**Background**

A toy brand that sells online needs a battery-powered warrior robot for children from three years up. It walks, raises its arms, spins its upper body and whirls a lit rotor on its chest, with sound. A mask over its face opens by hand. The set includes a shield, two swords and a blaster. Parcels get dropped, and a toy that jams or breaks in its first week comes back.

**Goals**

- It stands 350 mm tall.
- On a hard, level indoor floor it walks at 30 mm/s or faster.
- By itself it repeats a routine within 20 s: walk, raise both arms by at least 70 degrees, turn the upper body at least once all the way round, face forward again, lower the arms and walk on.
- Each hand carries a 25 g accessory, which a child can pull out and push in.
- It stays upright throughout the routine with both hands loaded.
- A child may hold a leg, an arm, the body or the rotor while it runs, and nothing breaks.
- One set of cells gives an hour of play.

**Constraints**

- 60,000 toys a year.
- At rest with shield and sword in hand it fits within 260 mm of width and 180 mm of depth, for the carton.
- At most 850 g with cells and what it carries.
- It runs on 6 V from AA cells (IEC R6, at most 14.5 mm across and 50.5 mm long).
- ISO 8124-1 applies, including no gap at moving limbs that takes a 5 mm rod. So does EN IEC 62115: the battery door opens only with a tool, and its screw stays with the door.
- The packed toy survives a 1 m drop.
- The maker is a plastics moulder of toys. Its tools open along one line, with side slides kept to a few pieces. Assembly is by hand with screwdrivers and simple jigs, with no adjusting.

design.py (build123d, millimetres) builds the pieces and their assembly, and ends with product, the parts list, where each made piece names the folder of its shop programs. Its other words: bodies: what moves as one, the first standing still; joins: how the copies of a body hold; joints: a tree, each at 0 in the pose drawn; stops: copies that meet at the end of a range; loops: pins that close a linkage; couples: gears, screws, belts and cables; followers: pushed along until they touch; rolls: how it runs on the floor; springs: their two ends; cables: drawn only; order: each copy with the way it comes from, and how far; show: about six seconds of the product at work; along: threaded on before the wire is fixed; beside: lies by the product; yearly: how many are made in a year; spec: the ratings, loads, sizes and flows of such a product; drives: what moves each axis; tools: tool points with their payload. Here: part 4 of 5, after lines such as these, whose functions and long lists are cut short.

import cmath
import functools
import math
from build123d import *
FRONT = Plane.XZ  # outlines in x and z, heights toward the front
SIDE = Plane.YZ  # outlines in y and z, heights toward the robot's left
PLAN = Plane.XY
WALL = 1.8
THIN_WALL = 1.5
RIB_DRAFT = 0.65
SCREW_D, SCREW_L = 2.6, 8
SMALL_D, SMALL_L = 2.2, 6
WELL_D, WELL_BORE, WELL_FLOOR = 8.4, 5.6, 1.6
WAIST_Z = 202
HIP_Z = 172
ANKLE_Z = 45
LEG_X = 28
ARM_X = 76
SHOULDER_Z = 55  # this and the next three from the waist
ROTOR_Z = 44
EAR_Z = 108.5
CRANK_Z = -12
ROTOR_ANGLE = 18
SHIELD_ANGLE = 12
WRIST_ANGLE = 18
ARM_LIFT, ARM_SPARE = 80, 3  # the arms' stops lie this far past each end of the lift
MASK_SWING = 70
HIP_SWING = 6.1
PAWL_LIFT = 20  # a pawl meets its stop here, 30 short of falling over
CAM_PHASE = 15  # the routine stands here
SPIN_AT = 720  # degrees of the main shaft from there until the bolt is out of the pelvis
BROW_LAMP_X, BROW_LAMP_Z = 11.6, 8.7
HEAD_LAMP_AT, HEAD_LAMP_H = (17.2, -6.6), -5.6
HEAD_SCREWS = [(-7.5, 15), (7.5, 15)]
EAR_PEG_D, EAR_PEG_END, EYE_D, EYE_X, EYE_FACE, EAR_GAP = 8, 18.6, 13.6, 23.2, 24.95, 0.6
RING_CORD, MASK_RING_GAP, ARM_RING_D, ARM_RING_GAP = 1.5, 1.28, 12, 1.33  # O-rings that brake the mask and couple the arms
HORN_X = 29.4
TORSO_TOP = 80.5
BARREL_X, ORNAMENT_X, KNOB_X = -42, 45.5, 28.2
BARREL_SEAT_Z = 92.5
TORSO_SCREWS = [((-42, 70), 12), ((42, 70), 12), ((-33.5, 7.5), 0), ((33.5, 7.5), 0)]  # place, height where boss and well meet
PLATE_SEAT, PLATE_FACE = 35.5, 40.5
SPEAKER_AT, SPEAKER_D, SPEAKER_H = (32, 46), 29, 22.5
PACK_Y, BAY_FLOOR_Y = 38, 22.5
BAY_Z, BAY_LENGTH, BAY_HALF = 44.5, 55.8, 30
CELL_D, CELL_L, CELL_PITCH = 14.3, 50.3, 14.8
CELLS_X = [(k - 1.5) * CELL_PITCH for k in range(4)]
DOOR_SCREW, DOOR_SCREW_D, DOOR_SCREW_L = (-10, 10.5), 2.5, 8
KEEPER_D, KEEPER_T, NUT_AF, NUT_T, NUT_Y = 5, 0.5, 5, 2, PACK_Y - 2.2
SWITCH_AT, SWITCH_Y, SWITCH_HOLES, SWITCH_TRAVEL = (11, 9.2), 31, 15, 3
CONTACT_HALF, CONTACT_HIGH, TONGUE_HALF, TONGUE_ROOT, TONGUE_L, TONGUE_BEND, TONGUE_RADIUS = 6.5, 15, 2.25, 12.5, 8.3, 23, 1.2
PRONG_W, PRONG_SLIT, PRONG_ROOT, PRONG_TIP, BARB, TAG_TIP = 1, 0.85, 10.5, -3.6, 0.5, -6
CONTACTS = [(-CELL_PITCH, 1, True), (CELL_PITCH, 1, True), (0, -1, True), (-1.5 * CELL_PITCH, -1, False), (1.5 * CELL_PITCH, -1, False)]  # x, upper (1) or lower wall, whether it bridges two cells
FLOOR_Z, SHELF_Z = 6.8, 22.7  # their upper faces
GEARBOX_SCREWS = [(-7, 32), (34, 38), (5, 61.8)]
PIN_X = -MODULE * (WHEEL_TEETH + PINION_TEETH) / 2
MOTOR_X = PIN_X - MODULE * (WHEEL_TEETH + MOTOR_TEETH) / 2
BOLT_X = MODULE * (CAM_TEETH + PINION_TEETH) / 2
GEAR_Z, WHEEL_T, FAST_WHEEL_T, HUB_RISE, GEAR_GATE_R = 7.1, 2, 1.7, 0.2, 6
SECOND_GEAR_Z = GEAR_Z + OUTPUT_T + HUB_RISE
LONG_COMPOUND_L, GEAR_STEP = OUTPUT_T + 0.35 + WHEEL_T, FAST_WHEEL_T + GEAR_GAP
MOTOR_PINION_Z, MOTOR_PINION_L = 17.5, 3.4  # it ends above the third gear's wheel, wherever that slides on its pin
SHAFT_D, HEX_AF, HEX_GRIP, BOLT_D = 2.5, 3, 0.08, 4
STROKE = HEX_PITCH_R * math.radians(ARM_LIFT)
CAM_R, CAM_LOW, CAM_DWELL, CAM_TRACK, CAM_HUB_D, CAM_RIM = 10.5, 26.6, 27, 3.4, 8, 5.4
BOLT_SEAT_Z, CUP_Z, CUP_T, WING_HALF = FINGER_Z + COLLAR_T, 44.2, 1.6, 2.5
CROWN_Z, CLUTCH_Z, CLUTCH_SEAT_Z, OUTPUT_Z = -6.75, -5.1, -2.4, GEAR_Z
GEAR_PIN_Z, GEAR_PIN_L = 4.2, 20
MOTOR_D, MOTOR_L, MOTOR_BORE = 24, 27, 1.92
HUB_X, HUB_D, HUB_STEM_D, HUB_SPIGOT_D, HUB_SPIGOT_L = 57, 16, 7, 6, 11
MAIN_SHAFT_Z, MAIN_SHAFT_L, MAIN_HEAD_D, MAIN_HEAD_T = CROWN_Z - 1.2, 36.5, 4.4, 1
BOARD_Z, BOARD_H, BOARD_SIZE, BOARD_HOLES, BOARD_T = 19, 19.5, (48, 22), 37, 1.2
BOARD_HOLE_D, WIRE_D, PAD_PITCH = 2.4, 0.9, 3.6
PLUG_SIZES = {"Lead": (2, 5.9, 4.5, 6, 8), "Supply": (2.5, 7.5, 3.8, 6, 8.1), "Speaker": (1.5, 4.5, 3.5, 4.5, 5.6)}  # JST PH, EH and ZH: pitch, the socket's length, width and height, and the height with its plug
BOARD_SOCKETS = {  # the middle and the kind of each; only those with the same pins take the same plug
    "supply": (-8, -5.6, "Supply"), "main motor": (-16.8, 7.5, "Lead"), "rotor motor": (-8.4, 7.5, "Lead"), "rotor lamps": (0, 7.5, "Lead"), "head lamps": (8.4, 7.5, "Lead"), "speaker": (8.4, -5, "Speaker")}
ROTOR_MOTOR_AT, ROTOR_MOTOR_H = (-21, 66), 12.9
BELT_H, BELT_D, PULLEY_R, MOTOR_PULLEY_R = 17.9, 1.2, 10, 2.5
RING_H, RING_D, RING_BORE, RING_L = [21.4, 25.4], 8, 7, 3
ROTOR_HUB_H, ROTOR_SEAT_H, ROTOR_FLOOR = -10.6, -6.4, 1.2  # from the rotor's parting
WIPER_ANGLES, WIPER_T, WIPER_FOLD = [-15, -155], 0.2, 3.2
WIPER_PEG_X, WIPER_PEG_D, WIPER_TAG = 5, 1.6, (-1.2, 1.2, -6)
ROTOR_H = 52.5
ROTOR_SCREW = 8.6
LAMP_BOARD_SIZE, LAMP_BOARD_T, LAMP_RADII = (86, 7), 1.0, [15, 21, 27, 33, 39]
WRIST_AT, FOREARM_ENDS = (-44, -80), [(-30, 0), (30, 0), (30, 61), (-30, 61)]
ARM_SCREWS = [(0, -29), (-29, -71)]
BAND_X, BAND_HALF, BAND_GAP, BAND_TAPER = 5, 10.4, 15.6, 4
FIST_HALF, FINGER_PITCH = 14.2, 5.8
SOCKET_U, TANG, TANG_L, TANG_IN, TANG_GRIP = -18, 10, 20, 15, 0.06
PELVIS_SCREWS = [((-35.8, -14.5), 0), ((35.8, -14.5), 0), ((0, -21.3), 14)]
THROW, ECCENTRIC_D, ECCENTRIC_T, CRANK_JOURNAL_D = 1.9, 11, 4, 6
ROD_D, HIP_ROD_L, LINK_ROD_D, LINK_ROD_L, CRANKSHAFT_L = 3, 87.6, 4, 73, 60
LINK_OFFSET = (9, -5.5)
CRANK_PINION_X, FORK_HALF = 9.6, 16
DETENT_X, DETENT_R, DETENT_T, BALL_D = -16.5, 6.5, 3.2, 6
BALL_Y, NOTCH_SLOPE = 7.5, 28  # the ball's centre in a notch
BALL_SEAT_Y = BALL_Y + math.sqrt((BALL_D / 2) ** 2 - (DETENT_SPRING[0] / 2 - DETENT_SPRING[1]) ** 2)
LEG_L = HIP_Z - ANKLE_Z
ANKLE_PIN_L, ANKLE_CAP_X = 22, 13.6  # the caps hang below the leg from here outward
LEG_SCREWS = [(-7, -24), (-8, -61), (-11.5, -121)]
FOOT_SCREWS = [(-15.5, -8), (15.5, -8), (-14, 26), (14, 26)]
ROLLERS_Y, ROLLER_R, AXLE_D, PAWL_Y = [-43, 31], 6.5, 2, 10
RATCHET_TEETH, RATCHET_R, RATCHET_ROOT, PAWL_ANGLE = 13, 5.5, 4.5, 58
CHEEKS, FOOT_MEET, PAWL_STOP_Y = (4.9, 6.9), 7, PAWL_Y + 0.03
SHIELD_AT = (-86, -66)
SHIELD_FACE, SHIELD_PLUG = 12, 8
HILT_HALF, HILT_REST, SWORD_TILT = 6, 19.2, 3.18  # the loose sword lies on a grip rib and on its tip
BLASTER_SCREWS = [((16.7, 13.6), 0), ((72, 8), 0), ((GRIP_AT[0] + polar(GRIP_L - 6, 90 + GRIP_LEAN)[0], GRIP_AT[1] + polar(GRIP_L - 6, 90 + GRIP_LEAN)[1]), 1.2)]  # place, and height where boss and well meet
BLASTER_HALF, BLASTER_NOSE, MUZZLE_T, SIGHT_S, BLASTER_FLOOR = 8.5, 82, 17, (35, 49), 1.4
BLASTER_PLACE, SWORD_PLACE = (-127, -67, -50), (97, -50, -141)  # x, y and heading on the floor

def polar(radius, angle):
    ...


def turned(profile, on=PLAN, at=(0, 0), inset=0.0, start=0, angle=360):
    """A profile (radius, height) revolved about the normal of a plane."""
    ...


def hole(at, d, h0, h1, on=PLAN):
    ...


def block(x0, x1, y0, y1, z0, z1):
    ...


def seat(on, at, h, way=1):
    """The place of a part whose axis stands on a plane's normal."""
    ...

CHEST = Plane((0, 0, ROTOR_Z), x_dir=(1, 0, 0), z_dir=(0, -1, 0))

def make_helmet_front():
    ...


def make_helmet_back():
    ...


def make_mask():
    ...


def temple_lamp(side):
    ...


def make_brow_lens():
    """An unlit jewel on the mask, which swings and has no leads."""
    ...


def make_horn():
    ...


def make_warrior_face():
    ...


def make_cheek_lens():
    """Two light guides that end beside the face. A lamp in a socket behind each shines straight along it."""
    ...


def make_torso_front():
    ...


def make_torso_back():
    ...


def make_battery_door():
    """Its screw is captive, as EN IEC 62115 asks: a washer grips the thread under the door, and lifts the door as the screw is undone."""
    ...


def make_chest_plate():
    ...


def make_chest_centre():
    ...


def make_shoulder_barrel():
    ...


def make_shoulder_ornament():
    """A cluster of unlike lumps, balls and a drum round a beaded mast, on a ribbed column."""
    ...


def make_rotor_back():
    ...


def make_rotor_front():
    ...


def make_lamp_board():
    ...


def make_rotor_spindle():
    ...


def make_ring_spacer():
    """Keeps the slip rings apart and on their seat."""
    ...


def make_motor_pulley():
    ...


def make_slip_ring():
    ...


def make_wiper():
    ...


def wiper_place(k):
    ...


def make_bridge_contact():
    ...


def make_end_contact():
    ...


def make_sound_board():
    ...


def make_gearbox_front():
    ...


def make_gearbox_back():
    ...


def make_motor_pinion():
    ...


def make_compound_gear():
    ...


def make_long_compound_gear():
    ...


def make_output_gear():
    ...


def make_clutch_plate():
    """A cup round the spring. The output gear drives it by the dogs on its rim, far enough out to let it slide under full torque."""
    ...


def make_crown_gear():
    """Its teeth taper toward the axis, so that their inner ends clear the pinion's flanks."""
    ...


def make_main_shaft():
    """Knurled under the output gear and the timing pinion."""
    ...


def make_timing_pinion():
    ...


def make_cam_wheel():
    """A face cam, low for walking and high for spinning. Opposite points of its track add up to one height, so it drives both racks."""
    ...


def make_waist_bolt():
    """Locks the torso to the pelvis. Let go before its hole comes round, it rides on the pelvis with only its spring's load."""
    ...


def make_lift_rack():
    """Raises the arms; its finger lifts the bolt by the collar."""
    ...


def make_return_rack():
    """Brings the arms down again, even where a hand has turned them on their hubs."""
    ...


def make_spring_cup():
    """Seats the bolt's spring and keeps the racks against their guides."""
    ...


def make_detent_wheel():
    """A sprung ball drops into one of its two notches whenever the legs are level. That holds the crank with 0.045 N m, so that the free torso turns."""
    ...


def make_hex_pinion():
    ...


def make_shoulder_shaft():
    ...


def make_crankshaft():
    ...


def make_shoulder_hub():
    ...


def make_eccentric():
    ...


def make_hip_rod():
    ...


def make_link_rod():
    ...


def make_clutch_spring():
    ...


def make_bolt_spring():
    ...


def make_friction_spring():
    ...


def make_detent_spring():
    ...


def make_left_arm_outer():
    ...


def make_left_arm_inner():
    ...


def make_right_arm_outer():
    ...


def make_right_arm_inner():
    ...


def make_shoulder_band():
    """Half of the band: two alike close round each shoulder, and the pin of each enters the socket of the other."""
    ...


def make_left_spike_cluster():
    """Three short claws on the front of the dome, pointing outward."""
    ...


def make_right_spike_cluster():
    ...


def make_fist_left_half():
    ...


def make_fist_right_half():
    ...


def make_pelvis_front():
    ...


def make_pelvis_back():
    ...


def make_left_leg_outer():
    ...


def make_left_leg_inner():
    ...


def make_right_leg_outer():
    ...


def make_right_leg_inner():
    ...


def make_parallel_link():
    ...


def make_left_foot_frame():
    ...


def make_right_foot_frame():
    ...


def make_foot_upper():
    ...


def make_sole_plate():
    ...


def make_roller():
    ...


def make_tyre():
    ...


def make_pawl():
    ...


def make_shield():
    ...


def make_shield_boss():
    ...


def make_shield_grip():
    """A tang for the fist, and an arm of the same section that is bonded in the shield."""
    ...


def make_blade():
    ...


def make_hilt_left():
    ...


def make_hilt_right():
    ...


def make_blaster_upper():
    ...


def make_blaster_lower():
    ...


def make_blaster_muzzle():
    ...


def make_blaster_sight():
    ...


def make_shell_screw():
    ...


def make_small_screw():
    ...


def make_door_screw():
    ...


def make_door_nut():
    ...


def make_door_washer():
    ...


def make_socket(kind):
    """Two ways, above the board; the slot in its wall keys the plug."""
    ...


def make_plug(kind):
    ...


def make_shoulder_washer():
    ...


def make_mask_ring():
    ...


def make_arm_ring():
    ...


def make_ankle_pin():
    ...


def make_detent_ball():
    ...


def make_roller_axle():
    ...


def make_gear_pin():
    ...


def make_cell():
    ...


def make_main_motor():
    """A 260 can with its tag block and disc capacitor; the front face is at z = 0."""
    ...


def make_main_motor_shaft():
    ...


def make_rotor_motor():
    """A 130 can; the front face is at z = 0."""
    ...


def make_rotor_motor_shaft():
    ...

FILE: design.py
def make_belt():
    x, z = ROTOR_MOTOR_AT[0], ROTOR_MOTOR_AT[1] - ROTOR_Z
    heading, spread = math.degrees(math.atan2(z, x)), math.degrees(math.acos((PULLEY_R - MOTOR_PULLEY_R) / math.hypot(x, z)))
    big = [Vector(polar(PULLEY_R, heading + a)) for a in (spread, 180, -spread)]
    small = [Vector(x, z) + Vector(polar(MOTOR_PULLEY_R, heading + a)) for a in (-spread, 0, spread)]
    with BuildPart() as part:
        with BuildLine() as loop:
            ThreePointArc(big)
            Line(big[2], small[0])
            ThreePointArc(small)
            Line(small[2], big[0])
        with BuildSketch(Plane(loop.wire() @ 0, z_dir=loop.wire() % 0)):
            Circle(BELT_D / 2)
        sweep(path=loop.wire())
    return part.part


def make_speaker():
    with BuildPart() as part:
        add(turned([(0, -0.9), (12.6, -0.3), (13, 0), (SPEAKER_D / 2, 0), (SPEAKER_D / 2, -2.2), (8, -3), (7, -3), (7, -5.2), (0, -5.2)]))
        add([block(x - 1, x + 1, -12.5, -9.5, -3.6, -2) for x in (-3, 3)])
    return part.part


def make_head_lamp():
    with BuildPart() as part:
        add(turned([(0, 0), (1.9, 0), (1.9, 1), (1.5, 1), (1.5, 5.16, 1.4), (0, 5.16)]))
        add(block(-1.5, 1.5, -0.25, 0.25, -4, 0))
    return part.part


def make_switch():
    with BuildPart() as part:
        add([block(-9.8, 9.8, -2.9, 2.9, -0.4, 0), block(-5.3, 5.3, -2.9, 2.9, -5, 0)] + [block(x - 0.2, x + 0.2, -0.8, 0.8, -8, -5) for x in (-3, 0, 3)])
        add([hole((s * SWITCH_HOLES / 2, 0), 2.4, -1, 1) for s in (1, -1)], mode=Mode.SUBTRACT)
        add([block(-1.5 - SWITCH_TRAVEL / 2, 1.5 + SWITCH_TRAVEL / 2, -1.55, 1.55, -1, 1), block(-4.5, 4.5, -2.25, 2.25, -3.05, -0.5)], mode=Mode.SUBTRACT)
    return part.part


def make_switch_knob():
    with BuildPart() as part:
        add([block(-1.5, 1.5, -1.5, 1.5, -1, 9), block(-2.8, 2.8, -2.2, 2.2, -3, -0.55)])
    return part.part


# Where the links stand

TORSO = Pos(0, 0, WAIST_Z)
HEAD = TORSO * Pos(0, 0, EAR_Z)
ROTOR = TORSO * seat(CHEST, (0, 0), 0) * Rot(0, 0, ROTOR_ANGLE)
HANDS = (1, -1)  # left, right
HEAD_LAMPS = [HEAD * seat(FRONT, (s * HEAD_LAMP_AT[0], HEAD_LAMP_AT[1]), HEAD_LAMP_H - 1) * Rot(0, 0, 90) for s in HANDS]
ARMS = [TORSO * Pos(s * ARM_X, 0, SHOULDER_Z) for s in HANDS]
HUBS = [TORSO * Plane((s * HUB_X, 0, SHOULDER_Z), x_dir=(0, s, 0), z_dir=(s, 0, 0)).location for s in HANDS]
FISTS = [arm * Pos(0, *WRIST_AT) * Rot(WRIST_ANGLE, 0, 0) for arm in ARMS]
LEGS = [Pos(s * LEG_X, 0, HIP_Z) for s in HANDS]
FEET = [Pos(s * LEG_X, 0, 0) for s in HANDS]
ROLLERS = [foot * Pos(0, y, ROLLER_R) for foot in FEET for y in ROLLERS_Y]
SHIELD = ARMS[1] * seat(FRONT, (0, SHIELD_AT[1]), -SHIELD_AT[0]) * Rot(0, 0, -SHIELD_ANGLE)
SWORDS = [FISTS[0] * Plane((0, SOCKET_U, FIST_HALF + TANG_L - TANG_IN), x_dir=(0, 0, 1), z_dir=(1, 0, 0)).location, Pos(*SWORD_PLACE[:2], 0) * Rot(0, 0, SWORD_PLACE[2]) * Pos(HILT_REST, 0, 0) * Rot(0, SWORD_TILT, 0) * Pos(-HILT_REST, 0, HILT_HALF + 0.9)]
BLASTER = Pos(*BLASTER_PLACE[:2], BLASTER_HALF + 1.8) * Rot(0, 0, BLASTER_PLACE[2])
SWITCH = TORSO * seat(FRONT, SWITCH_AT, -SWITCH_Y, -1)
ROTOR_MOTOR = TORSO * seat(FRONT, ROTOR_MOTOR_AT, ROTOR_MOTOR_H)
SOUND_BOARD = TORSO * seat(FRONT, (0, BOARD_Z), BOARD_H)
SPEAKER = TORSO * seat(FRONT, SPEAKER_AT, SPEAKER_H)
CELL_Y = BAY_FLOOR_Y + CELL_D / 2 + 0.05
LOADS = [name for name, (x, y, kind) in BOARD_SOCKETS.items() if kind == "Lead"]


def socket_place(name):
    return SOUND_BOARD * Pos(*BOARD_SOCKETS[name][:2], BOARD_T)


def contact_place(x, end):
    """Against the bay's upper (1) or lower (-1) wall."""
    return TORSO * Plane((x, BAY_FLOOR_Y, BAY_Z + end * BAY_LENGTH / 2), x_dir=(-end, 0, 0), z_dir=(0, 0, -end)).location * Rot(-RIB_DRAFT, 0, 0)


def screw_places(frame, on, screws, side):
    return [frame * seat(on, at, meet + side * WELL_FLOOR, side) for at, meet in screws]


if __name__ == "__main__":
    horn, mask_ring, brow_lens, band, link = make_horn(), make_mask_ring(), make_brow_lens(), make_shoulder_band(), make_parallel_link()
    compound_gear, hex_pinion, hub, eccentric = make_compound_gear(), make_hex_pinion(), make_shoulder_hub(), make_eccentric()
    arm_ring, spacer, head_lamp, socket, plug = make_arm_ring(), make_ring_spacer(), make_head_lamp(), make_socket("Lead"), make_plug("Lead")
    slip_ring, wiper, bridge_contact, end_contact = make_slip_ring(), make_wiper(), make_bridge_contact(), make_end_contact()
    fist_left, fist_right, friction_spring, washer = make_fist_left_half(), make_fist_right_half(), make_friction_spring(), make_shoulder_washer()
    foot_upper, sole_plate, roller, tyre, pawl = make_foot_upper(), make_sole_plate(), make_roller(), make_tyre(), make_pawl()
    blade, hilt_left, hilt_right = make_blade(), make_hilt_left(), make_hilt_right()
    screw, small_screw, ankle_pin, axle, cell = make_shell_screw(), make_small_screw(), make_ankle_pin(), make_roller_axle(), make_cell()
    assembly = Compound(children=[
        TORSO * make_pelvis_front(),  # Pelvis front-1
        TORSO * make_pelvis_back(),  # Pelvis back-1
        *[place * screw for place in screw_places(TORSO, FRONT, PELVIS_SCREWS, -1)],  # Pelvis screw
        seat(SIDE, (0, HIP_Z), -HIP_ROD_L / 2) * make_hip_rod(),  # Hip rod-1
        seat(SIDE, (LINK_OFFSET[0], HIP_Z + LINK_OFFSET[1]), -LINK_ROD_L / 2) * make_link_rod(),  # Link rod-1
        TORSO * seat(SIDE, (0, CRANK_Z), 0) * make_crankshaft(),  # Crankshaft-1
        *[TORSO * seat(SIDE, (0, z), x) * hex_pinion for x, z in ((CRANK_PINION_X, CRANK_Z), (BOLT_X, SHOULDER_Z))],  # Hex pinion
        TORSO * seat(SIDE, (0, CRANK_Z), DETENT_X, -1) * make_detent_wheel(),  # Detent wheel-1
        TORSO * Pos(DETENT_X, BALL_Y, CRANK_Z) * make_detent_ball(),  # Detent ball-1
        TORSO * seat(FRONT, (DETENT_X, CRANK_Z), -BALL_SEAT_Y, -1) * make_detent_spring(),  # Detent spring-1
        *[TORSO * seat(SIDE, (0, CRANK_Z), s * LEG_X, s) * eccentric for s in HANDS],  # Eccentric
        LEGS[0] * make_left_leg_outer(),  # Left leg outer-1
        LEGS[0] * make_left_leg_inner(),  # Left leg inner-1
        LEGS[1] * make_right_leg_outer(),  # Right leg outer-1
        LEGS[1] * make_right_leg_inner(),  # Right leg inner-1
        *[place * screw for s, leg in zip(HANDS, LEGS) for place in screw_places(leg, SIDE, [(at, 0) for at in LEG_SCREWS], -s)],  # Leg screw
        *[leg * Pos(0, *LINK_OFFSET) * link for leg in LEGS],  # Parallel link
        *[foot * seat(SIDE, (y, ANKLE_Z + z), -ANKLE_PIN_L / 2) * ankle_pin for foot in FEET for y, z in ((0, 0), LINK_OFFSET)],  # Ankle pin
        FEET[0] * make_left_foot_frame(),  # Left foot frame-1
        FEET[1] * make_right_foot_frame(),  # Right foot frame-1
        *[foot * foot_upper for foot in FEET],  # Foot upper
        *[foot * sole_plate for foot in FEET],  # Sole plate
        *[place * screw for foot in FEET for place in screw_places(foot, PLAN, [(at, FOOT_MEET) for at in FOOT_SCREWS], -1)],  # Foot screw
        *[place * roller for place in ROLLERS],  # Roller
        *[place * tyre for place in ROLLERS],  # Tyre
        *[place * seat(SIDE, (0, 0), -7) * axle for place in ROLLERS],  # Roller axle
        *[place * Pos(0, PAWL_Y, 0) * pawl for place in ROLLERS],  # Pawl
        TORSO * make_gearbox_front(),  # Gearbox front-1
        TORSO * make_gearbox_back(),  # Gearbox back-1
        *[place * screw for place in screw_places(TORSO, FRONT, [(at, 0) for at in GEARBOX_SCREWS], -1)],  # Gearbox screw
        TORSO * Pos(MOTOR_X, 0, SHELF_Z) * make_main_motor(),  # Main motor-1
        TORSO * Pos(MOTOR_X, 0, SHELF_Z) * make_main_motor_shaft(),  # Main motor shaft-1
        TORSO * Pos(MOTOR_X, 0, MOTOR_PINION_Z) * make_motor_pinion(),  # Motor pinion-1
        TORSO * Pos(PIN_X, 0, GEAR_PIN_Z) * make_gear_pin(),  # Gear pin-1
        *[TORSO * Pos(x, 0, z) * compound_gear for x, z in ((PIN_X, SECOND_GEAR_Z + GEAR_STEP), (0, SECOND_GEAR_Z))],  # Compound gear
        TORSO * Pos(PIN_X, 0, GEAR_Z) * make_long_compound_gear(),  # Long compound gear-1
        TORSO * Pos(0, 0, OUTPUT_Z) * make_output_gear(),  # Output gear-1
        TORSO * Pos(0, 0, MAIN_SHAFT_Z) * make_main_shaft(),  # Main shaft-1
        TORSO * Pos(0, 0, CROWN_Z) * make_crown_gear(),  # Crown gear-1
        TORSO * Pos(0, 0, CLUTCH_Z) * make_clutch_plate(),  # Clutch plate-1
        TORSO * Pos(0, 0, CLUTCH_SEAT_Z) * make_clutch_spring(),  # Clutch spring-1
        TORSO * Pos(0, 0, SHELF_Z + 0.1) * make_timing_pinion(),  # Timing pinion-1
        TORSO * Pos(BOLT_X, 0, SHELF_Z) * Rot(0, 0, CAM_PHASE) * make_cam_wheel(),  # Cam wheel-1
        TORSO * Pos(BOLT_X, 0, 0) * make_waist_bolt(),  # Waist bolt-1
        TORSO * Pos(BOLT_X, 0, BOLT_SEAT_Z) * make_bolt_spring(),  # Bolt spring-1
        TORSO * Pos(BOLT_X, 0, CUP_Z) * make_spring_cup(),  # Spring cup-1
        TORSO * Pos(BOLT_X, 0, 0) * make_lift_rack(),  # Lift rack-1
        TORSO * Pos(BOLT_X, 0, 0) * Rot(0, 0, 180) * make_return_rack(),  # Return rack-1
        TORSO * seat(SIDE, (0, SHOULDER_Z), 0) * make_shoulder_shaft(),  # Shoulder shaft-1
        *[place * hub for place in HUBS],  # Shoulder hub
        *[place * Pos(0, 0, -ARM_RING_GAP / 2) * arm_ring for place in HUBS],  # Arm ring
        *[place * Pos(0, 0, WALL) * friction_spring for place in HUBS],  # Friction spring
        *[place * Pos(0, 0, HUB_SPIGOT_L) * washer for place in HUBS],  # Shoulder washer
        *[place * Pos(0, 0, HUB_SPIGOT_L + 0.8) * screw for place in HUBS],  # Shoulder screw
        ROTOR_MOTOR * make_rotor_motor(),  # Rotor motor-1
        ROTOR_MOTOR * make_rotor_motor_shaft(),  # Rotor motor shaft-1
        TORSO * seat(FRONT, ROTOR_MOTOR_AT, 0) * make_motor_pulley(),  # Motor pulley-1
        TORSO * seat(CHEST, (0, 0), BELT_H) * make_belt(),  # Belt-1
        ROTOR * make_rotor_spindle(),  # Rotor spindle-1
        *[ROTOR * Pos(0, 0, h) * slip_ring for h in RING_H],  # Slip ring
        *[ROTOR * Pos(0, 0, h + RING_L + 0.05) * spacer for h in RING_H],  # Ring spacer
        *[TORSO * wiper_place(k) * wiper for k in (0, 1)],  # Wiper
        *[TORSO * wiper_place(k) * Pos(0, 0, WIPER_T) * small_screw for k in (0, 1)],  # Wiper screw
        ROTOR * Pos(0, 0, ROTOR_H) * make_rotor_back(),  # Rotor back-1
        ROTOR * Pos(0, 0, ROTOR_H + ROTOR_SEAT_H + ROTOR_FLOOR) * small_screw,  # Hub screw-1
        ROTOR * Pos(0, 0, ROTOR_H) * make_rotor_front(),  # Rotor front-1
        ROTOR * Pos(0, 0, ROTOR_H - LAMP_BOARD_T - 0.05) * make_lamp_board(),  # Lamp board-1
        *[ROTOR * Pos(0, s * ROTOR_SCREW, ROTOR_H + 1.2) * small_screw for s in HANDS],  # Rotor screw
        SOUND_BOARD * make_sound_board(),  # Sound board-1
        *[socket_place(name) * socket for name in LOADS],  # Lead socket
        *[socket_place(name) * plug for name in LOADS],  # Lead plug
        socket_place("supply") * make_socket("Supply"),  # Supply socket-1
        socket_place("supply") * make_plug("Supply"),  # Supply plug-1
        socket_place("speaker") * make_socket("Speaker"),  # Speaker socket-1
        socket_place("speaker") * make_plug("Speaker"),  # Speaker plug-1
        *[TORSO * seat(FRONT, (s * BOARD_HOLES / 2, BOARD_Z), BOARD_H + BOARD_T) * small_screw for s in HANDS],  # Board screw
        TORSO * make_torso_front(),  # Torso front-1
        TORSO * make_torso_back(),  # Torso back-1
        *[place * screw for place in screw_places(TORSO, FRONT, TORSO_SCREWS, -1)],  # Torso screw
        SPEAKER * make_speaker(),  # Speaker-1
        SWITCH * make_switch(),  # Switch-1
        SWITCH * Pos(SWITCH_TRAVEL / 2, 0, 0) * make_switch_knob(),  # Switch knob-1
        *[SWITCH * seat(PLAN, (s * SWITCH_HOLES / 2, 0), -0.4, -1) * small_screw for s in HANDS],  # Switch screw
        *[contact_place(x, end) * bridge_contact for x, end, double in CONTACTS if double],  # Bridge contact
        *[contact_place(x, end) * end_contact for x, end, double in CONTACTS if not double],  # End contact
        *[TORSO * seat(PLAN, (x, CELL_Y), BAY_Z - way * CELL_L / 2, way) * cell for x, way in zip(CELLS_X, (1, -1, 1, -1))],  # Cell
        TORSO * Pos(0, PACK_Y, 0) * make_battery_door(),  # Battery door-1
        TORSO * seat(FRONT, DOOR_SCREW, -PACK_Y - WELL_FLOOR, -1) * make_door_screw(),  # Door screw-1
        TORSO * seat(FRONT, DOOR_SCREW, -PACK_Y + 0.03) * make_door_washer(),  # Door washer-1
        TORSO * seat(FRONT, DOOR_SCREW, -NUT_Y) * make_door_nut(),  # Door nut-1
        TORSO * seat(CHEST, (0, 0), PLATE_SEAT) * make_chest_plate(),  # Chest plate-1
        TORSO * seat(CHEST, (0, 0), PLATE_FACE) * make_chest_centre(),  # Chest centre-1
        TORSO * Pos(BARREL_X, 0, BARREL_SEAT_Z) * make_shoulder_barrel(),  # Shoulder barrel-1
        TORSO * Pos(ORNAMENT_X, 0, TORSO_TOP) * make_shoulder_ornament(),  # Shoulder ornament-1
        HEAD * make_helmet_front(),  # Helmet front-1
        HEAD * make_helmet_back(),  # Helmet back-1
        *[place * screw for place in screw_places(HEAD, FRONT, [(at, -THIN_WALL) for at in HEAD_SCREWS], -1)],  # Head screw
        HEAD * make_warrior_face(),  # Warrior face-1
        HEAD * make_cheek_lens(),  # Cheek lens-1
        *[place * head_lamp for place in HEAD_LAMPS],  # Head lamp
        HEAD * make_mask(),  # Mask-1
        *[HEAD * place * brow_lens for s in HANDS for place in (seat(FRONT, (s * BROW_LAMP_X, BROW_LAMP_Z), 28), temple_lamp(s))],  # Brow lens
        *[HEAD * seat(SIDE, (0, 0), s * (EYE_FACE + MASK_RING_GAP / 2), s) * mask_ring for s in HANDS],  # Mask ring
        *[HEAD * Rot(0, 0, turn) * Pos(HORN_X, 0, 0) * horn for turn in (0, 180)],  # Horn
        ARMS[0] * make_left_arm_outer(),  # Left arm outer-1
        ARMS[0] * make_left_arm_inner(),  # Left arm inner-1
        ARMS[1] * make_right_arm_outer(),  # Right arm outer-1
        ARMS[1] * make_right_arm_inner(),  # Right arm inner-1
        *[place * screw for s, arm in zip(HANDS, ARMS) for place in screw_places(arm, SIDE, [(at, 0) for at in ARM_SCREWS], -s)],  # Arm screw
        *[arm * Pos(s * BAND_X, 0, 0) * Rot(0, 0, turn) * band for s, arm in zip(HANDS, ARMS) for turn in (0, 180)],  # Shoulder band
        ARMS[0] * make_left_spike_cluster(),  # Left spike cluster-1
        ARMS[1] * make_right_spike_cluster(),  # Right spike cluster-1
        *[place * fist_left for place in FISTS],  # Fist left half
        *[place * fist_right for place in FISTS],  # Fist right half
        FISTS[1] * make_shield_grip(),  # Shield grip-1
        SHIELD * make_shield(),  # Shield-1
        SHIELD * Pos(0, 0, SHIELD_FACE) * make_shield_boss(),  # Shield boss-1
        *[place * blade for place in SWORDS],  # Blade
        *[place * hilt_left for place in SWORDS],  # Hilt left
        *[place * hilt_right for place in SWORDS],  # Hilt right
        BLASTER * make_blaster_upper(),  # Blaster upper-1
        BLASTER * make_blaster_lower(),  # Blaster lower-1
        BLASTER * Pos(BLASTER_NOSE, MUZZLE_T, 0) * make_blaster_muzzle(),  # Blaster muzzle-1
        BLASTER * make_blaster_sight(),  # Blaster sight-1
        *[BLASTER * Pos(*at, meet + BLASTER_FLOOR) * small_screw for at, meet in BLASTER_SCREWS],  # Blaster screw
    ])


# The product

RED, SILVER, BLACK, GOLD, WHITE = "#d2141b plastic", "#d3d6da plastic", "#17171a plastic", "#d6ae36 plastic", "#f1eee4 plastic"
AMBER, SKIN, MILKY = "#f5a53a plastic", "#eeb2a2 plastic", "#f6f2ea plastic"
X, Y, Z = (1, 0, 0), (0, 1, 0), (0, 0, 1)
SIDES = (("left", "Left", 1, 1), ("right", "Right", 2, -1))  # words, copy number and sign of x
SOCKETS, PLUGS = ({name: f"{kind} {half}-{LOADS.index(name) + 1 if name in LOADS else 1}" for name, (x, y, kind) in BOARD_SOCKETS.items()} for half in ("socket", "plug"))


def made(material, finish, *names, **words):
    return {name: {"folder": name.lower().replace(" ", "_"), "material": material, "finish": finish, **words} for name in names}


def bought(article, *names, **words):
    return {name: {"bought": article, **words} for name in names}


def copies(name, *numbers):
    return [f"{name}-{n}" for n in numbers]


def one(*names):
    return [f"{name}-1" for name in names]


def spot(place, x=0.0, y=0.0, z=0.0):
    return [round(c, 3) for c in (place * Pos(x, y, z)).position]


def heading(place, way):
    return [round(b - a, 3) for a, b in zip(spot(place), spot(place, *way))]


def minus(way):
    return [-c for c in way]


def hinge(name, on, moves, at, axis, **words):
    return {"name": name, "type": "hinge", "on": on, "moves": moves, "at": at, "axis": axis, **words}


def mesh(follows, drive, ratio, *between):
    return {"follows": follows, "drive": drive, "ratio": ratio, "between": list(between)}


def put(names, way=None, travel=30, **words):
    step = {"put": [names] if isinstance(names, str) else names, **words}
    return step | {"from": list(way), "travel": travel} if way else step


def group(name, *steps):
    return {"group": name, "steps": list(steps)}


def lead(colour, *points, body="torso"):
    """A 28 AWG wire through points."""
    ways = [[round(c, 3) for c in (Vector(b) - Vector(a)).normalized()] for a, b in zip(points[:1] + points, points[1:] + points[-1:])]
    return {"d": WIRE_D, "finish": f"{colour} plastic", "through": [[body, point, way] for point, way in zip(points, ways)]}


def inside(*points):
    return [spot(TORSO, *point) for point in points]


def to_plug(name, pole):
    """The last points of a lead, which turns from above into its plug; plus (1) lies toward -x."""
    pitch, *_, mated = PLUG_SIZES[BOARD_SOCKETS[name][2]]
    return [spot(socket_place(name), -pole * pitch / 2, up, mated + out) for up, out in ((3.2, 2.9), (0.8, 2.1), (0, 0))]


pieces = {
    **made("ABS", RED, "Pelvis front", "Pelvis back", "Left leg outer", "Left leg inner", "Right leg outer", "Right leg inner", "Foot upper", "Torso front", "Torso back", "Battery door", "Shoulder barrel",
           "Helmet front", "Helmet back", "Mask", "Left arm outer", "Left arm inner", "Right arm outer", "Right arm inner"),
    **made("ABS", SILVER, "Chest plate", "Shoulder band", "Left spike cluster", "Right spike cluster", "Fist left half", "Fist right half"),
    **made("ABS", BLACK, "Parallel link", "Left foot frame", "Right foot frame", "Sole plate", "Gearbox front", "Gearbox back", "Shield", "Shield grip", "Hilt left", "Hilt right", "Blaster upper", "Blaster lower"),
    **made("ABS", GOLD, "Chest centre", "Blaster muzzle", "Blaster sight"),
    **made("ABS", "chrome", "Blade", "Shield boss", "Shoulder ornament"),
    **made("ABS", SKIN, "Warrior face"),
    **made("PP", RED, "Horn"),  # tough, so that it bends in a fall
    **made("PC", AMBER, "Cheek lens", "Brow lens"),
    **made("PC", MILKY, "Rotor back", "Rotor front"),
    **made("acetal (POM)", WHITE, "Hex pinion", "Eccentric", "Roller", "Pawl", "Motor pinion", "Compound gear", "Long compound gear", "Output gear", "Crown gear", "Timing pinion", "Cam wheel",
           "Lift rack", "Return rack", "Spring cup", "Detent wheel", "Shoulder hub", "Motor pulley", "Rotor spindle", "Ring spacer"),
    **made("PA6", WHITE, "Clutch plate"),  # nylon slides on acetal without galling
    **made("rubber", "black rubber", "Tyre"),
    **made("spring steel", "zinc steel", "Hip rod", "Link rod"),
    **made("free-cutting steel 11SMnPb30", "zinc steel", "Crankshaft", "Shoulder shaft"),
    **made("cold-heading steel C10C", "zinc steel", "Main shaft", "Waist bolt"),
    **made("spring steel", "steel", "Clutch spring", "Bolt spring", "Friction spring", "Detent spring"),
    **made("brass C260", "brass", "Slip ring"),
    **made("phosphor bronze", "bronze", "Wiper", flexible=True),
    **made("spring steel", "nickel", "Bridge contact", "End contact", flexible=True),
    **made("FR4", "green", "Sound board"),
    **made("FR4", "white", "Lamp board"),
    **bought(f"TAPPING {SCREW_D}x{SCREW_L}", "Pelvis screw", "Leg screw", "Foot screw", "Gearbox screw", "Shoulder screw", "Torso screw", "Head screw", "Arm screw"),
    **bought(f"TAPPING {SMALL_D}x{SMALL_L}", "Wiper screw", "Hub screw", "Rotor screw", "Board screw", "Switch screw", "Blaster screw"),
    **bought(f"ISO7045 M{DOOR_SCREW_D}x{DOOR_SCREW_L}", "Door screw"),
    **bought(f"ISO4032 M{DOOR_SCREW_D}", "Door nut"),
    **bought(f"nylon retaining washer for M{DOOR_SCREW_D}, {KEEPER_D} x {KEEPER_T}", "Door washer", material="PA6", finish=WHITE, grams=0.01),
    **bought("JST B2B-PH-K socket, 2 ways, 2 A", "Lead socket", material="PA6", finish=WHITE, grams=0.15),
    **bought("JST PHR-2 plug with crimp contacts, 2 A", "Lead plug", material="PA6", finish=WHITE, grams=0.1),
    **bought("JST B2B-EH-A socket, 2 ways, 3 A", "Supply socket", material="PA6", finish=WHITE, grams=0.2),
    **bought("JST EHR-2 plug with crimp contacts, 3 A", "Supply plug", material="PA6", finish=WHITE, grams=0.15),
    **bought("JST B2B-ZR socket, 2 ways, 1 A", "Speaker socket", material="PA6", finish=WHITE, grams=0.08),
    **bought("JST ZHR-2 plug with crimp contacts, 1 A", "Speaker plug", material="PA6", finish=WHITE, grams=0.05),
    **bought(f"ISO2338 {ROD_D}x{ANKLE_PIN_L}", "Ankle pin"),
    **bought("ISO2338 2x14", "Roller axle"),
    **bought(f"ISO2338 {SHAFT_D}x{GEAR_PIN_L}", "Gear pin"),
    **bought("ISO7093 M3 washer", "Shoulder washer", material="steel", finish="zinc steel", grams=0.35),
    **bought(f"ORING {EAR_PEG_D}x{RING_CORD}", "Mask ring"),
    **bought(f"ORING {ARM_RING_D}x{RING_CORD}", "Arm ring"),
    **bought(f"BALL {BALL_D}", "Detent ball"),
    **bought("CELL AA", "Cell"),
    **bought("LED 3", "Head lamp"),
    **bought("DC motor 260, 6 V 0.45 A, 1.2 mN m at 8100 rpm, knurled shaft, suppressed with 100 nF", "Main motor", material="steel", finish="zinc steel", grams=27),
    **bought("DC motor 260, 6 V 0.45 A, 1.2 mN m at 8100 rpm, knurled shaft, suppressed with 100 nF", "Main motor shaft", material="steel", finish="steel", grams=1),
    **bought("DC motor 130, 6 V 0.1 A, 0.6 mN m at 2700 rpm, 12 V winding, knurled shaft, suppressed with 100 nF", "Rotor motor", material="steel", finish="zinc steel", grams=16),
    **bought("DC motor 130, 6 V 0.1 A, 0.6 mN m at 2700 rpm, 12 V winding, knurled shaft, suppressed with 100 nF", "Rotor motor shaft", material="steel", finish="steel", grams=1),
    **bought("round drive belt 1.2 x 28", "Belt", material="rubber", finish="black rubber", grams=0.15),  # drawn as fitted, stretched by a tenth
    **bought("speaker 29 mm, 32 ohm 0.5 W", "Speaker", material="steel", finish=BLACK, grams=6),
    **bought("slide switch, SS12F15 pattern, 1 A at 6 V", "Switch", material="steel", finish="zinc steel", grams=1),
    **bought("slide switch, SS12F15 pattern, 1 A at 6 V", "Switch knob", material="PA6", finish=BLACK, grams=0.2),
}

bodies = {
    "pelvis": one("Pelvis front", "Pelvis back", "Hip rod", "Link rod") + copies("Pelvis screw", 1, 2, 3),
    "crank": one("Crankshaft", "Hex pinion", "Detent wheel") + copies("Eccentric", 1, 2),
    "detent ball": one("Detent ball", "Detent spring"),
    "torso": one("Gearbox front", "Gearbox back", "Main motor", "Gear pin", "Spring cup", "Rotor motor", "Belt", "Sound board", "Torso front", "Torso back", "Speaker", "Switch", "Battery door", "Door screw", "Chest plate", "Chest centre",
                 "Shoulder barrel", "Shoulder ornament", "Helmet front", "Helmet back", "Warrior face", "Cheek lens", "Door nut", "Door washer")
    + [copy for name, count in (("Gearbox screw", 3), ("Wiper", 2), ("Wiper screw", 2), ("Board screw", 2), ("Torso screw", 4), ("Switch screw", 2), ("Bridge contact", 3), ("End contact", 2), ("Cell", 4), ("Head screw", 2), ("Horn", 2), ("Mask ring", 2),
                                  ("Head lamp", 2)) for copy in copies(name, *range(1, count + 1))] + [*SOCKETS.values(), *PLUGS.values()],
    "main shaft": one("Main shaft", "Output gear", "Clutch plate", "Clutch spring", "Crown gear", "Timing pinion"),
    "first gear": ["Compound gear-1"],
    "second gear": ["Compound gear-2"],
    "third gear": ["Long compound gear-1"],
    "main motor shaft": one("Main motor shaft", "Motor pinion"),
    "cam wheel": one("Cam wheel"),
    "lift rack": one("Lift rack"),
    "return rack": one("Return rack"),
    "waist bolt": one("Waist bolt", "Bolt spring"),
    "shoulder shaft": ["Shoulder shaft-1", "Hex pinion-2"] + [copy for name in ("Shoulder hub", "Arm ring", "Friction spring", "Shoulder washer", "Shoulder screw") for copy in copies(name, 1, 2)],
    "rotor": one("Rotor spindle", "Rotor back", "Hub screw", "Rotor front", "Lamp board") + [copy for name in ("Slip ring", "Ring spacer", "Rotor screw") for copy in copies(name, 1, 2)],
    "rotor motor shaft": one("Rotor motor shaft", "Motor pulley"),
    "mask": one("Mask") + copies("Brow lens", 1, 2, 3, 4),
    "switch knob": one("Switch knob"),
}

joins = [
    *[[a, b, "press"] for a, b in (("Hex pinion-1", "Crankshaft-1"), ("Detent wheel-1", "Crankshaft-1"), ("Hex pinion-2", "Shoulder shaft-1"), ("Motor pinion-1", "Main motor shaft-1"), ("Motor pulley-1", "Rotor motor shaft-1"), ("Output gear-1", "Main shaft-1"),
                                   ("Timing pinion-1", "Main shaft-1"), ("Hilt left-1", "Fist left half-1"), ("Shield grip-1", "Fist left half-2"))],  # a hand pushes the two tangs in, and pulls them out again
    *[[a, b, "glue"] for a, b in (("Speaker-1", "Torso front-1"), ("Chest plate-1", "Torso front-1"), ("Chest centre-1", "Chest plate-1"), ("Shield-1", "Shield grip-1"), ("Shield boss-1", "Shield-1"))],
    ["Door nut-1", "Torso back-1", "press"], ["Door washer-1", "Door screw-1", "press"],
    *[[contact_copy, "Torso back-1", "snap"] for contact_copy in copies("Bridge contact", 1, 2, 3) + copies("End contact", 1, 2)],
    *[join for name in BOARD_SOCKETS for join in ([SOCKETS[name], "Sound board-1", "solder"], [PLUGS[name], SOCKETS[name], "press"])],
]
# One motor turns the main shaft against the torso. While the bolt locks the torso to the pelvis, the shaft turns the crank and the toy walks;
# once the cam has raised the arms, and with them the bolt, the detent holds the crank and the torso runs twice round the shaft.
# So "waist" is the torso's turn on the shaft, not on the pelvis, and the clutch's slip has no joint of its own
joints = [
    hinge("walk", "pelvis", "crank", spot(TORSO, z=CRANK_Z), X, after={"waist": SPIN_AT + 360}),
    {"name": "detent", "type": "slide", "on": "pelvis", "moves": "detent ball", "at": spot(TORSO, DETENT_X, BALL_Y, CRANK_Z), "axis": Y, "range": [0, DETENT_R + BALL_D / 2 - BALL_Y]},
    hinge("main shaft", "pelvis", "main shaft", spot(TORSO), Z),
    hinge("waist", "main shaft", "torso", spot(TORSO), Z),
    hinge("third gear", "torso", "third gear", spot(TORSO, PIN_X, 0, GEAR_Z), Z),
    hinge("second gear", "torso", "second gear", spot(TORSO, 0, 0, SECOND_GEAR_Z), Z),
    hinge("first gear", "torso", "first gear", spot(TORSO, PIN_X, 0, SECOND_GEAR_Z + GEAR_STEP), Z),
    hinge("main motor", "torso", "main motor shaft", spot(TORSO, MOTOR_X, 0, SHELF_Z), Z),
    hinge("cam", "torso", "cam wheel", spot(TORSO, BOLT_X, 0, SHELF_Z), Z),
    {"name": "lift rack", "type": "slide", "on": "torso", "moves": "lift rack", "at": spot(TORSO, BOLT_X, -CAM_R, CAM_LOW), "axis": Z, "range": [0, round(STROKE, 2)]},
    {"name": "return rack", "type": "slide", "on": "torso", "moves": "return rack", "at": spot(TORSO, BOLT_X, CAM_R, CAM_LOW), "axis": minus(Z), "range": [0, round(STROKE, 2)]},
    {"name": "bolt", "type": "slide", "on": "torso", "moves": "waist bolt", "at": spot(TORSO, BOLT_X, 0, SHELF_Z), "axis": Z, "range": [0, round(STROKE, 2)]},
    hinge("arm lift", "torso", "shoulder shaft", spot(TORSO, z=SHOULDER_Z), minus(X), range=[0, ARM_LIFT + 1]),
    hinge("rotor", "torso", "rotor", spot(ROTOR, z=PLATE_SEAT), minus(Y)),
    hinge("rotor motor", "torso", "rotor motor shaft", spot(ROTOR_MOTOR), minus(Y)),
    hinge("mask", "torso", "mask", spot(HEAD), X, range=[0, MASK_SWING], holds_by=["Mask ring-1", "Mask-1"]),
    {"name": "switch", "type": "slide", "on": "torso", "moves": "switch knob", "at": spot(SWITCH), "axis": heading(SWITCH, minus(X)), "range": [0, SWITCH_TRAVEL], "holds_by": ["Switch knob-1", "Switch-1"]},
]
stops = [{"joint": "mask", "at": 0, "between": ["Mask-1", "Helmet back-1"]}, {"joint": "mask", "at": MASK_SWING, "between": ["Mask-1", "Helmet front-1"]},
         *[{"joint": "switch", "at": at, "between": ["Switch knob-1", "Switch-1"]} for at in (0, SWITCH_TRAVEL)]]
followers = [{"joint": "lift rack", "between": ["Lift rack-1", "Cam wheel-1"], "toward": -1},
             {"joint": "bolt", "between": ["Waist bolt-1", "Lift rack-1", "Pelvis front-1", "Pelvis back-1"], "toward": -1},
             {"joint": "detent", "between": ["Detent ball-1", "Detent wheel-1"], "toward": -1}]
loops, wheels, order = [], [], []

for (side, Side, n, s), leg, foot, arm in zip(SIDES, LEGS, FEET, ARMS):
    out, pairs, outer, inner = (s, 0, 0), (2 * n - 1, 2 * n), f"{Side} leg outer-1", f"{Side} leg inner-1"
    frame, foot_screws, leg_screws = f"{Side} foot frame-1", copies("Foot screw", *range(4 * n - 3, 4 * n + 1)), copies("Leg screw", *range(3 * n - 2, 3 * n + 1))
    arm_outer, arm_inner, spikes, bands = f"{Side} arm outer-1", f"{Side} arm inner-1", f"{Side} spike cluster-1", copies("Shoulder band", *pairs)
    bodies[f"{side} leg"] = [outer, inner, *leg_screws]
    bodies[f"{side} link"] = [f"Parallel link-{n}"]
    bodies[f"{side} foot"] = [frame, f"Foot upper-{n}", f"Sole plate-{n}", *foot_screws, *copies("Ankle pin", *pairs)]
    bodies[f"{side} arm"] = [arm_outer, arm_inner, spikes, f"Fist left half-{n}", f"Fist right half-{n}", *bands, *copies("Arm screw", *pairs)] + (one("Blade", "Hilt left", "Hilt right") if s > 0 else one("Shield", "Shield grip", "Shield boss"))
    joints += [hinge(f"{side} hip", "pelvis", f"{side} leg", spot(leg), X, range=[-HIP_SWING, HIP_SWING]),
               hinge(f"{side} ankle", f"{side} leg", f"{side} foot", spot(leg, z=-LEG_L), X, range=[-HIP_SWING, HIP_SWING]),
               hinge(f"{side} link", "pelvis", f"{side} link", spot(leg, 0, *LINK_OFFSET), X, range=[-HIP_SWING, HIP_SWING]),
               hinge(f"{side} shoulder", "shoulder shaft", f"{side} arm", spot(HUBS[n - 1]), minus(X), range=[-ARM_SPARE, ARM_LIFT + ARM_SPARE], holds_by=[f"Arm ring-{n}", arm_inner])]  # the stops are in the torso, so this range is that with the lift down
    stops += [{"joint": f"{side} shoulder", "at": at, "between": [arm_inner, half]} for at, half in ((-ARM_SPARE, "Torso front-1"), (ARM_LIFT + ARM_SPARE, "Torso back-1"))]
    loops += [{"between": [f"{side} leg", "crank"], "type": "slot", "at": spot(TORSO, s * LEG_X, 0, CRANK_Z + s * THROW), "axis": X, "along": Z},
              {"between": [f"{side} link", f"{side} foot"], "at": spot(leg, 0, LINK_OFFSET[0], LINK_OFFSET[1] - LEG_L), "axis": X}]
    joins += [[a, b, "press"] for a, b in ((f"Eccentric-{n}", "Crankshaft-1"), (f"Shoulder hub-{n}", "Shoulder shaft-1"), (f"Arm ring-{n}", f"Shoulder hub-{n}"), (f"Slip ring-{n}", "Rotor spindle-1"))]
    joins += [[pin, frame, "press"] for pin in copies("Ankle pin", *pairs)]
    joins += [[a, b, "glue"] for a, b in (bands, (bands[s > 0], arm_inner), (spikes, arm_outer), (f"Fist left half-{n}", f"Fist right half-{n}"), (f"Hilt left-{n}", f"Hilt right-{n}"),
                                          (f"Blade-{n}", f"Hilt right-{n}"), (f"Head lamp-{n}", "Cheek lens-1"), *[(f"Brow lens-{k}", "Mask-1") for k in pairs])]
    for k, end in zip(pairs, ("toe", "heel")):
        name = f"{side} {end} roller"
        bodies |= {name: [f"Roller-{k}", f"Tyre-{k}", f"Roller axle-{k}"], f"{side} {end} pawl": [f"Pawl-{k}"]}
        joints += [hinge(name, f"{side} foot", name, spot(ROLLERS[k - 1]), X), hinge(f"{side} {end} pawl", f"{side} foot", f"{side} {end} pawl", spot(ROLLERS[k - 1], y=PAWL_Y), minus(X), range=[0, PAWL_LIFT])]
        followers.append({"joint": f"{side} {end} pawl", "between": [f"Pawl-{k}", f"Roller-{k}"], "toward": -1})
        stops.append({"joint": f"{side} {end} pawl", "at": PAWL_LIFT, "between": [f"Pawl-{k}", frame]})
        joins += [[f"Tyre-{k}", f"Roller-{k}", "press"], [f"Roller axle-{k}", f"Roller-{k}", "press"]]
        wheels.append([name, f"Tyre-{k}"])
        order.append(group(name, put(f"Roller-{k}"), put(f"Tyre-{k}", X, 10), put(f"Roller axle-{k}", X, 16), put(f"Pawl-{k}", (0, *polar(1, PAWL_ANGLE)), 10)))
    order += [
        group(f"{side} leg", put(frame), put(f"Foot upper-{n}", Z, 50), put(f"@{side} toe roller", minus(Z)), put(f"@{side} heel roller", minus(Z)), put(f"Sole plate-{n}", minus(Z)), put(foot_screws, minus(Z)),
              put(f"Ankle pin-{pairs[0]}", X), put(f"Parallel link-{n}", Z), put(f"Ankle pin-{pairs[1]}", X), put(outer, out), put(inner, minus(out)), put(leg_screws, minus(out))),
        group(f"{side} fist", put(f"Fist left half-{n}"), put(f"Fist right half-{n}", minus(X))),
        group(f"{side} arm", put(f"Shoulder hub-{n}"), put(f"Arm ring-{n}", out), put(arm_inner, out), put(f"Friction spring-{n}", out), put(f"Shoulder washer-{n}", out), put(f"Shoulder screw-{n}", out), put(f"@{side} fist", out), put(arm_outer, out, 40),
              put(copies("Arm screw", *pairs), minus(out)), put(bands[s > 0], minus(out), 60), put(bands[s < 0], out, 45), put(spikes, out)),
        group(f"{side} sword", put(f"Hilt right-{n}"), put(f"Blade-{n}", heading(SWORDS[n - 1], Z)), put(f"Hilt left-{n}", heading(SWORDS[n - 1], Z))),
    ]

FRONTWARD, UP_THE_FIST = minus(Y), heading(FISTS[0], Z)
order += [
    group("crank", put("Crankshaft-1"), put("Hex pinion-1", X), put("Eccentric-1", X), put("Detent wheel-1", minus(X)), put("Eccentric-2", minus(X))),
    group("waist bolt", put("Waist bolt-1"), put("Cam wheel-1", minus(Z), 40), put("Bolt spring-1", Z), put("Spring cup-1", Z)),
    group("shoulder shaft", put("Shoulder shaft-1"), put("Hex pinion-2", X, 40)),
    group("main motor", put(one("Main motor", "Main motor shaft")), put("Motor pinion-1", minus(Z), 10)),
    group("spindle", put("Rotor spindle-1"), *[put(f"{name}-{n}", FRONTWARD, 35) for n in (1, 2) for name in ("Slip ring", "Ring spacer")]),
    group("sound board", put("Sound board-1"), put([*SOCKETS.values()], FRONTWARD, 10)),
    # The train is built upright in a jig that holds its four shafts at their centres, so that every gear slides into mesh along its axis; a comb carries it over as one.
    group("gear train", put("Main shaft-1"), *[put(name, Z, 40) for name in ("Crown gear-1", "Clutch plate-1", "Clutch spring-1", "Output gear-1", "Long compound gear-1", "Gear pin-1", "Compound gear-2", "Compound gear-1", "Timing pinion-1", "@main motor", "@waist bolt")]),
    # The rear half is the nest. The cam goes in with its low side up, and each rack is timed by resting on it.
    # Gears, cam and clutch are greased before the front half goes on.
    group("gearbox", put("Gearbox back-1"), *[put(name, FRONTWARD, 40) for name in ("Return rack-1", "@gear train", "@shoulder shaft")],
          put("Lift rack-1", path=[[0, -2.5, 0], [0, 0, 1.8], [0, -30, 0]]), put(one("Rotor motor", "Rotor motor shaft"), FRONTWARD, 40), put("Gearbox front-1", FRONTWARD, 40),
          put(copies("Gearbox screw", 1, 2, 3), Y), put("Motor pulley-1", FRONTWARD, 10), put("@spindle", FRONTWARD), put("Belt-1", in_place="wound"), put(copies("Wiper", 1, 2), FRONTWARD, 40), put(copies("Wiper screw", 1, 2), FRONTWARD),
          put("@sound board", FRONTWARD), put(copies("Board screw", 1, 2), FRONTWARD), put([PLUGS[name] for name in ("main motor", "rotor motor", "rotor lamps")], FRONTWARD, 10)),
    group("lit lens", put("Cheek lens-1"), put(copies("Head lamp", 1, 2), Y, 10)),
    group("mask", put("Mask-1"), put(copies("Brow lens", 1, 3), FRONTWARD, 10), *[put(f"Brow lens-{n}", heading(temple_lamp(s), Z), 10) for n, s in zip((2, 4), HANDS)]),
    *[group(f"horn {n}", put(f"Horn-{n}"), put(f"Mask ring-{n}", way, 12)) for n, way in ((1, minus(X)), (2, X))],
    group("head", put("Helmet front-1"), put("Warrior face-1", Y), put("@lit lens", Y), put("@mask", FRONTWARD, 40), put("@horn 1", X), put("@horn 2", minus(X)), put("Helmet back-1", Y, 40), put(copies("Head screw", 1, 2), Y)),
    group("back", put("Torso back-1"), put("Door nut-1", FRONTWARD), put(one("Switch", "Switch knob"), FRONTWARD), put(copies("Switch screw", 1, 2), FRONTWARD), put(copies("Bridge contact", 1, 2, 3), Y), put(copies("End contact", 1, 2), Y)),
    group("chest", put("Torso front-1"), put("Speaker-1", Y), put("Chest plate-1", FRONTWARD), put("Chest centre-1", FRONTWARD)),
    group("shield", put("Shield-1"), put("Shield boss-1", FRONTWARD), put("Shield grip-1", Y)),
    group("blaster", put("Blaster lower-1"), *[put(names, heading(BLASTER, Z)) for names in (one("Blaster muzzle", "Blaster sight"), "Blaster upper-1", copies("Blaster screw", 1, 2, 3))]),
    # A crown gear cannot roll in sideways. It is lowered onto the crank's pinion first, and legs and gearbox are laid in the rear pelvis shell in mesh.
    group("walking gear", put("@left leg"), put(one("Hip rod", "Link rod"), minus(X), 60), put("@right leg", minus(X), 60), put("@crank", Z), put("@gearbox", Z)),
    # The waist drum's groove and flanges are greased before the pelvis closes; pawls, O-rings and belt stay dry.
    put("Pelvis back-1"), *[put(name, FRONTWARD, 60) for name in ("Detent spring-1", "Detent ball-1", "@walking gear", "Pelvis front-1")], put(copies("Pelvis screw", 1, 2, 3), Y),
    put("@left arm", X), put("@right arm", minus(X)), put("@back", Y, 60), put("@head", FRONTWARD, 60), put(one("Shoulder barrel", "Shoulder ornament"), FRONTWARD),
    put([PLUGS[name] for name in ("supply", "head lamps", "speaker")], FRONTWARD, 10), put("@chest", FRONTWARD, 70), put(copies("Torso screw", 1, 2, 3, 4), Y, 50),
    put("Rotor back-1", FRONTWARD), put("Hub screw-1", FRONTWARD), put("Lamp board-1", FRONTWARD), put("Rotor front-1", FRONTWARD), put(copies("Rotor screw", 1, 2), FRONTWARD),
    put(copies("Cell", 1, 2, 3, 4), Y), put("Door washer-1", Y, 10), put("Battery door-1", path=[[0, 0, -2.2], [0, 20, 0]]), put("Door screw-1", Y),
    put("@left sword", UP_THE_FIST), put("@shield", UP_THE_FIST), put("@right sword", Z), put("@blaster", Z),
]

TAG_X, TAG_Y, TAG_Z = CONTACT_HALF - PRONG_W / 2, BAY_FLOOR_Y + TAG_TIP + 0.8, BAY_Z - BAY_LENGTH / 2 + 0.7
MOTOR_TAG_Z = SHELF_Z + MOTOR_L - 2.05
WIPER_TAGS = [spot(TORSO * wiper_place(k), 0, WIPER_TAG[2] + 1, WIPER_T + WIRE_D / 2) for k in (0, 1)]
LAMP_LEGS = [[spot(lamp, x, 0, -4.3) for x in (-1.27, 1.27)] for lamp in HEAD_LAMPS]  # the lower and the upper leg
ROTOR_LOOP = [(3.5, -2.2), (7, -2.7), (9.6, 0), (7, 2.7), (3.8, 1.9)]  # slack, so that the lamp board is soldered before it is laid in
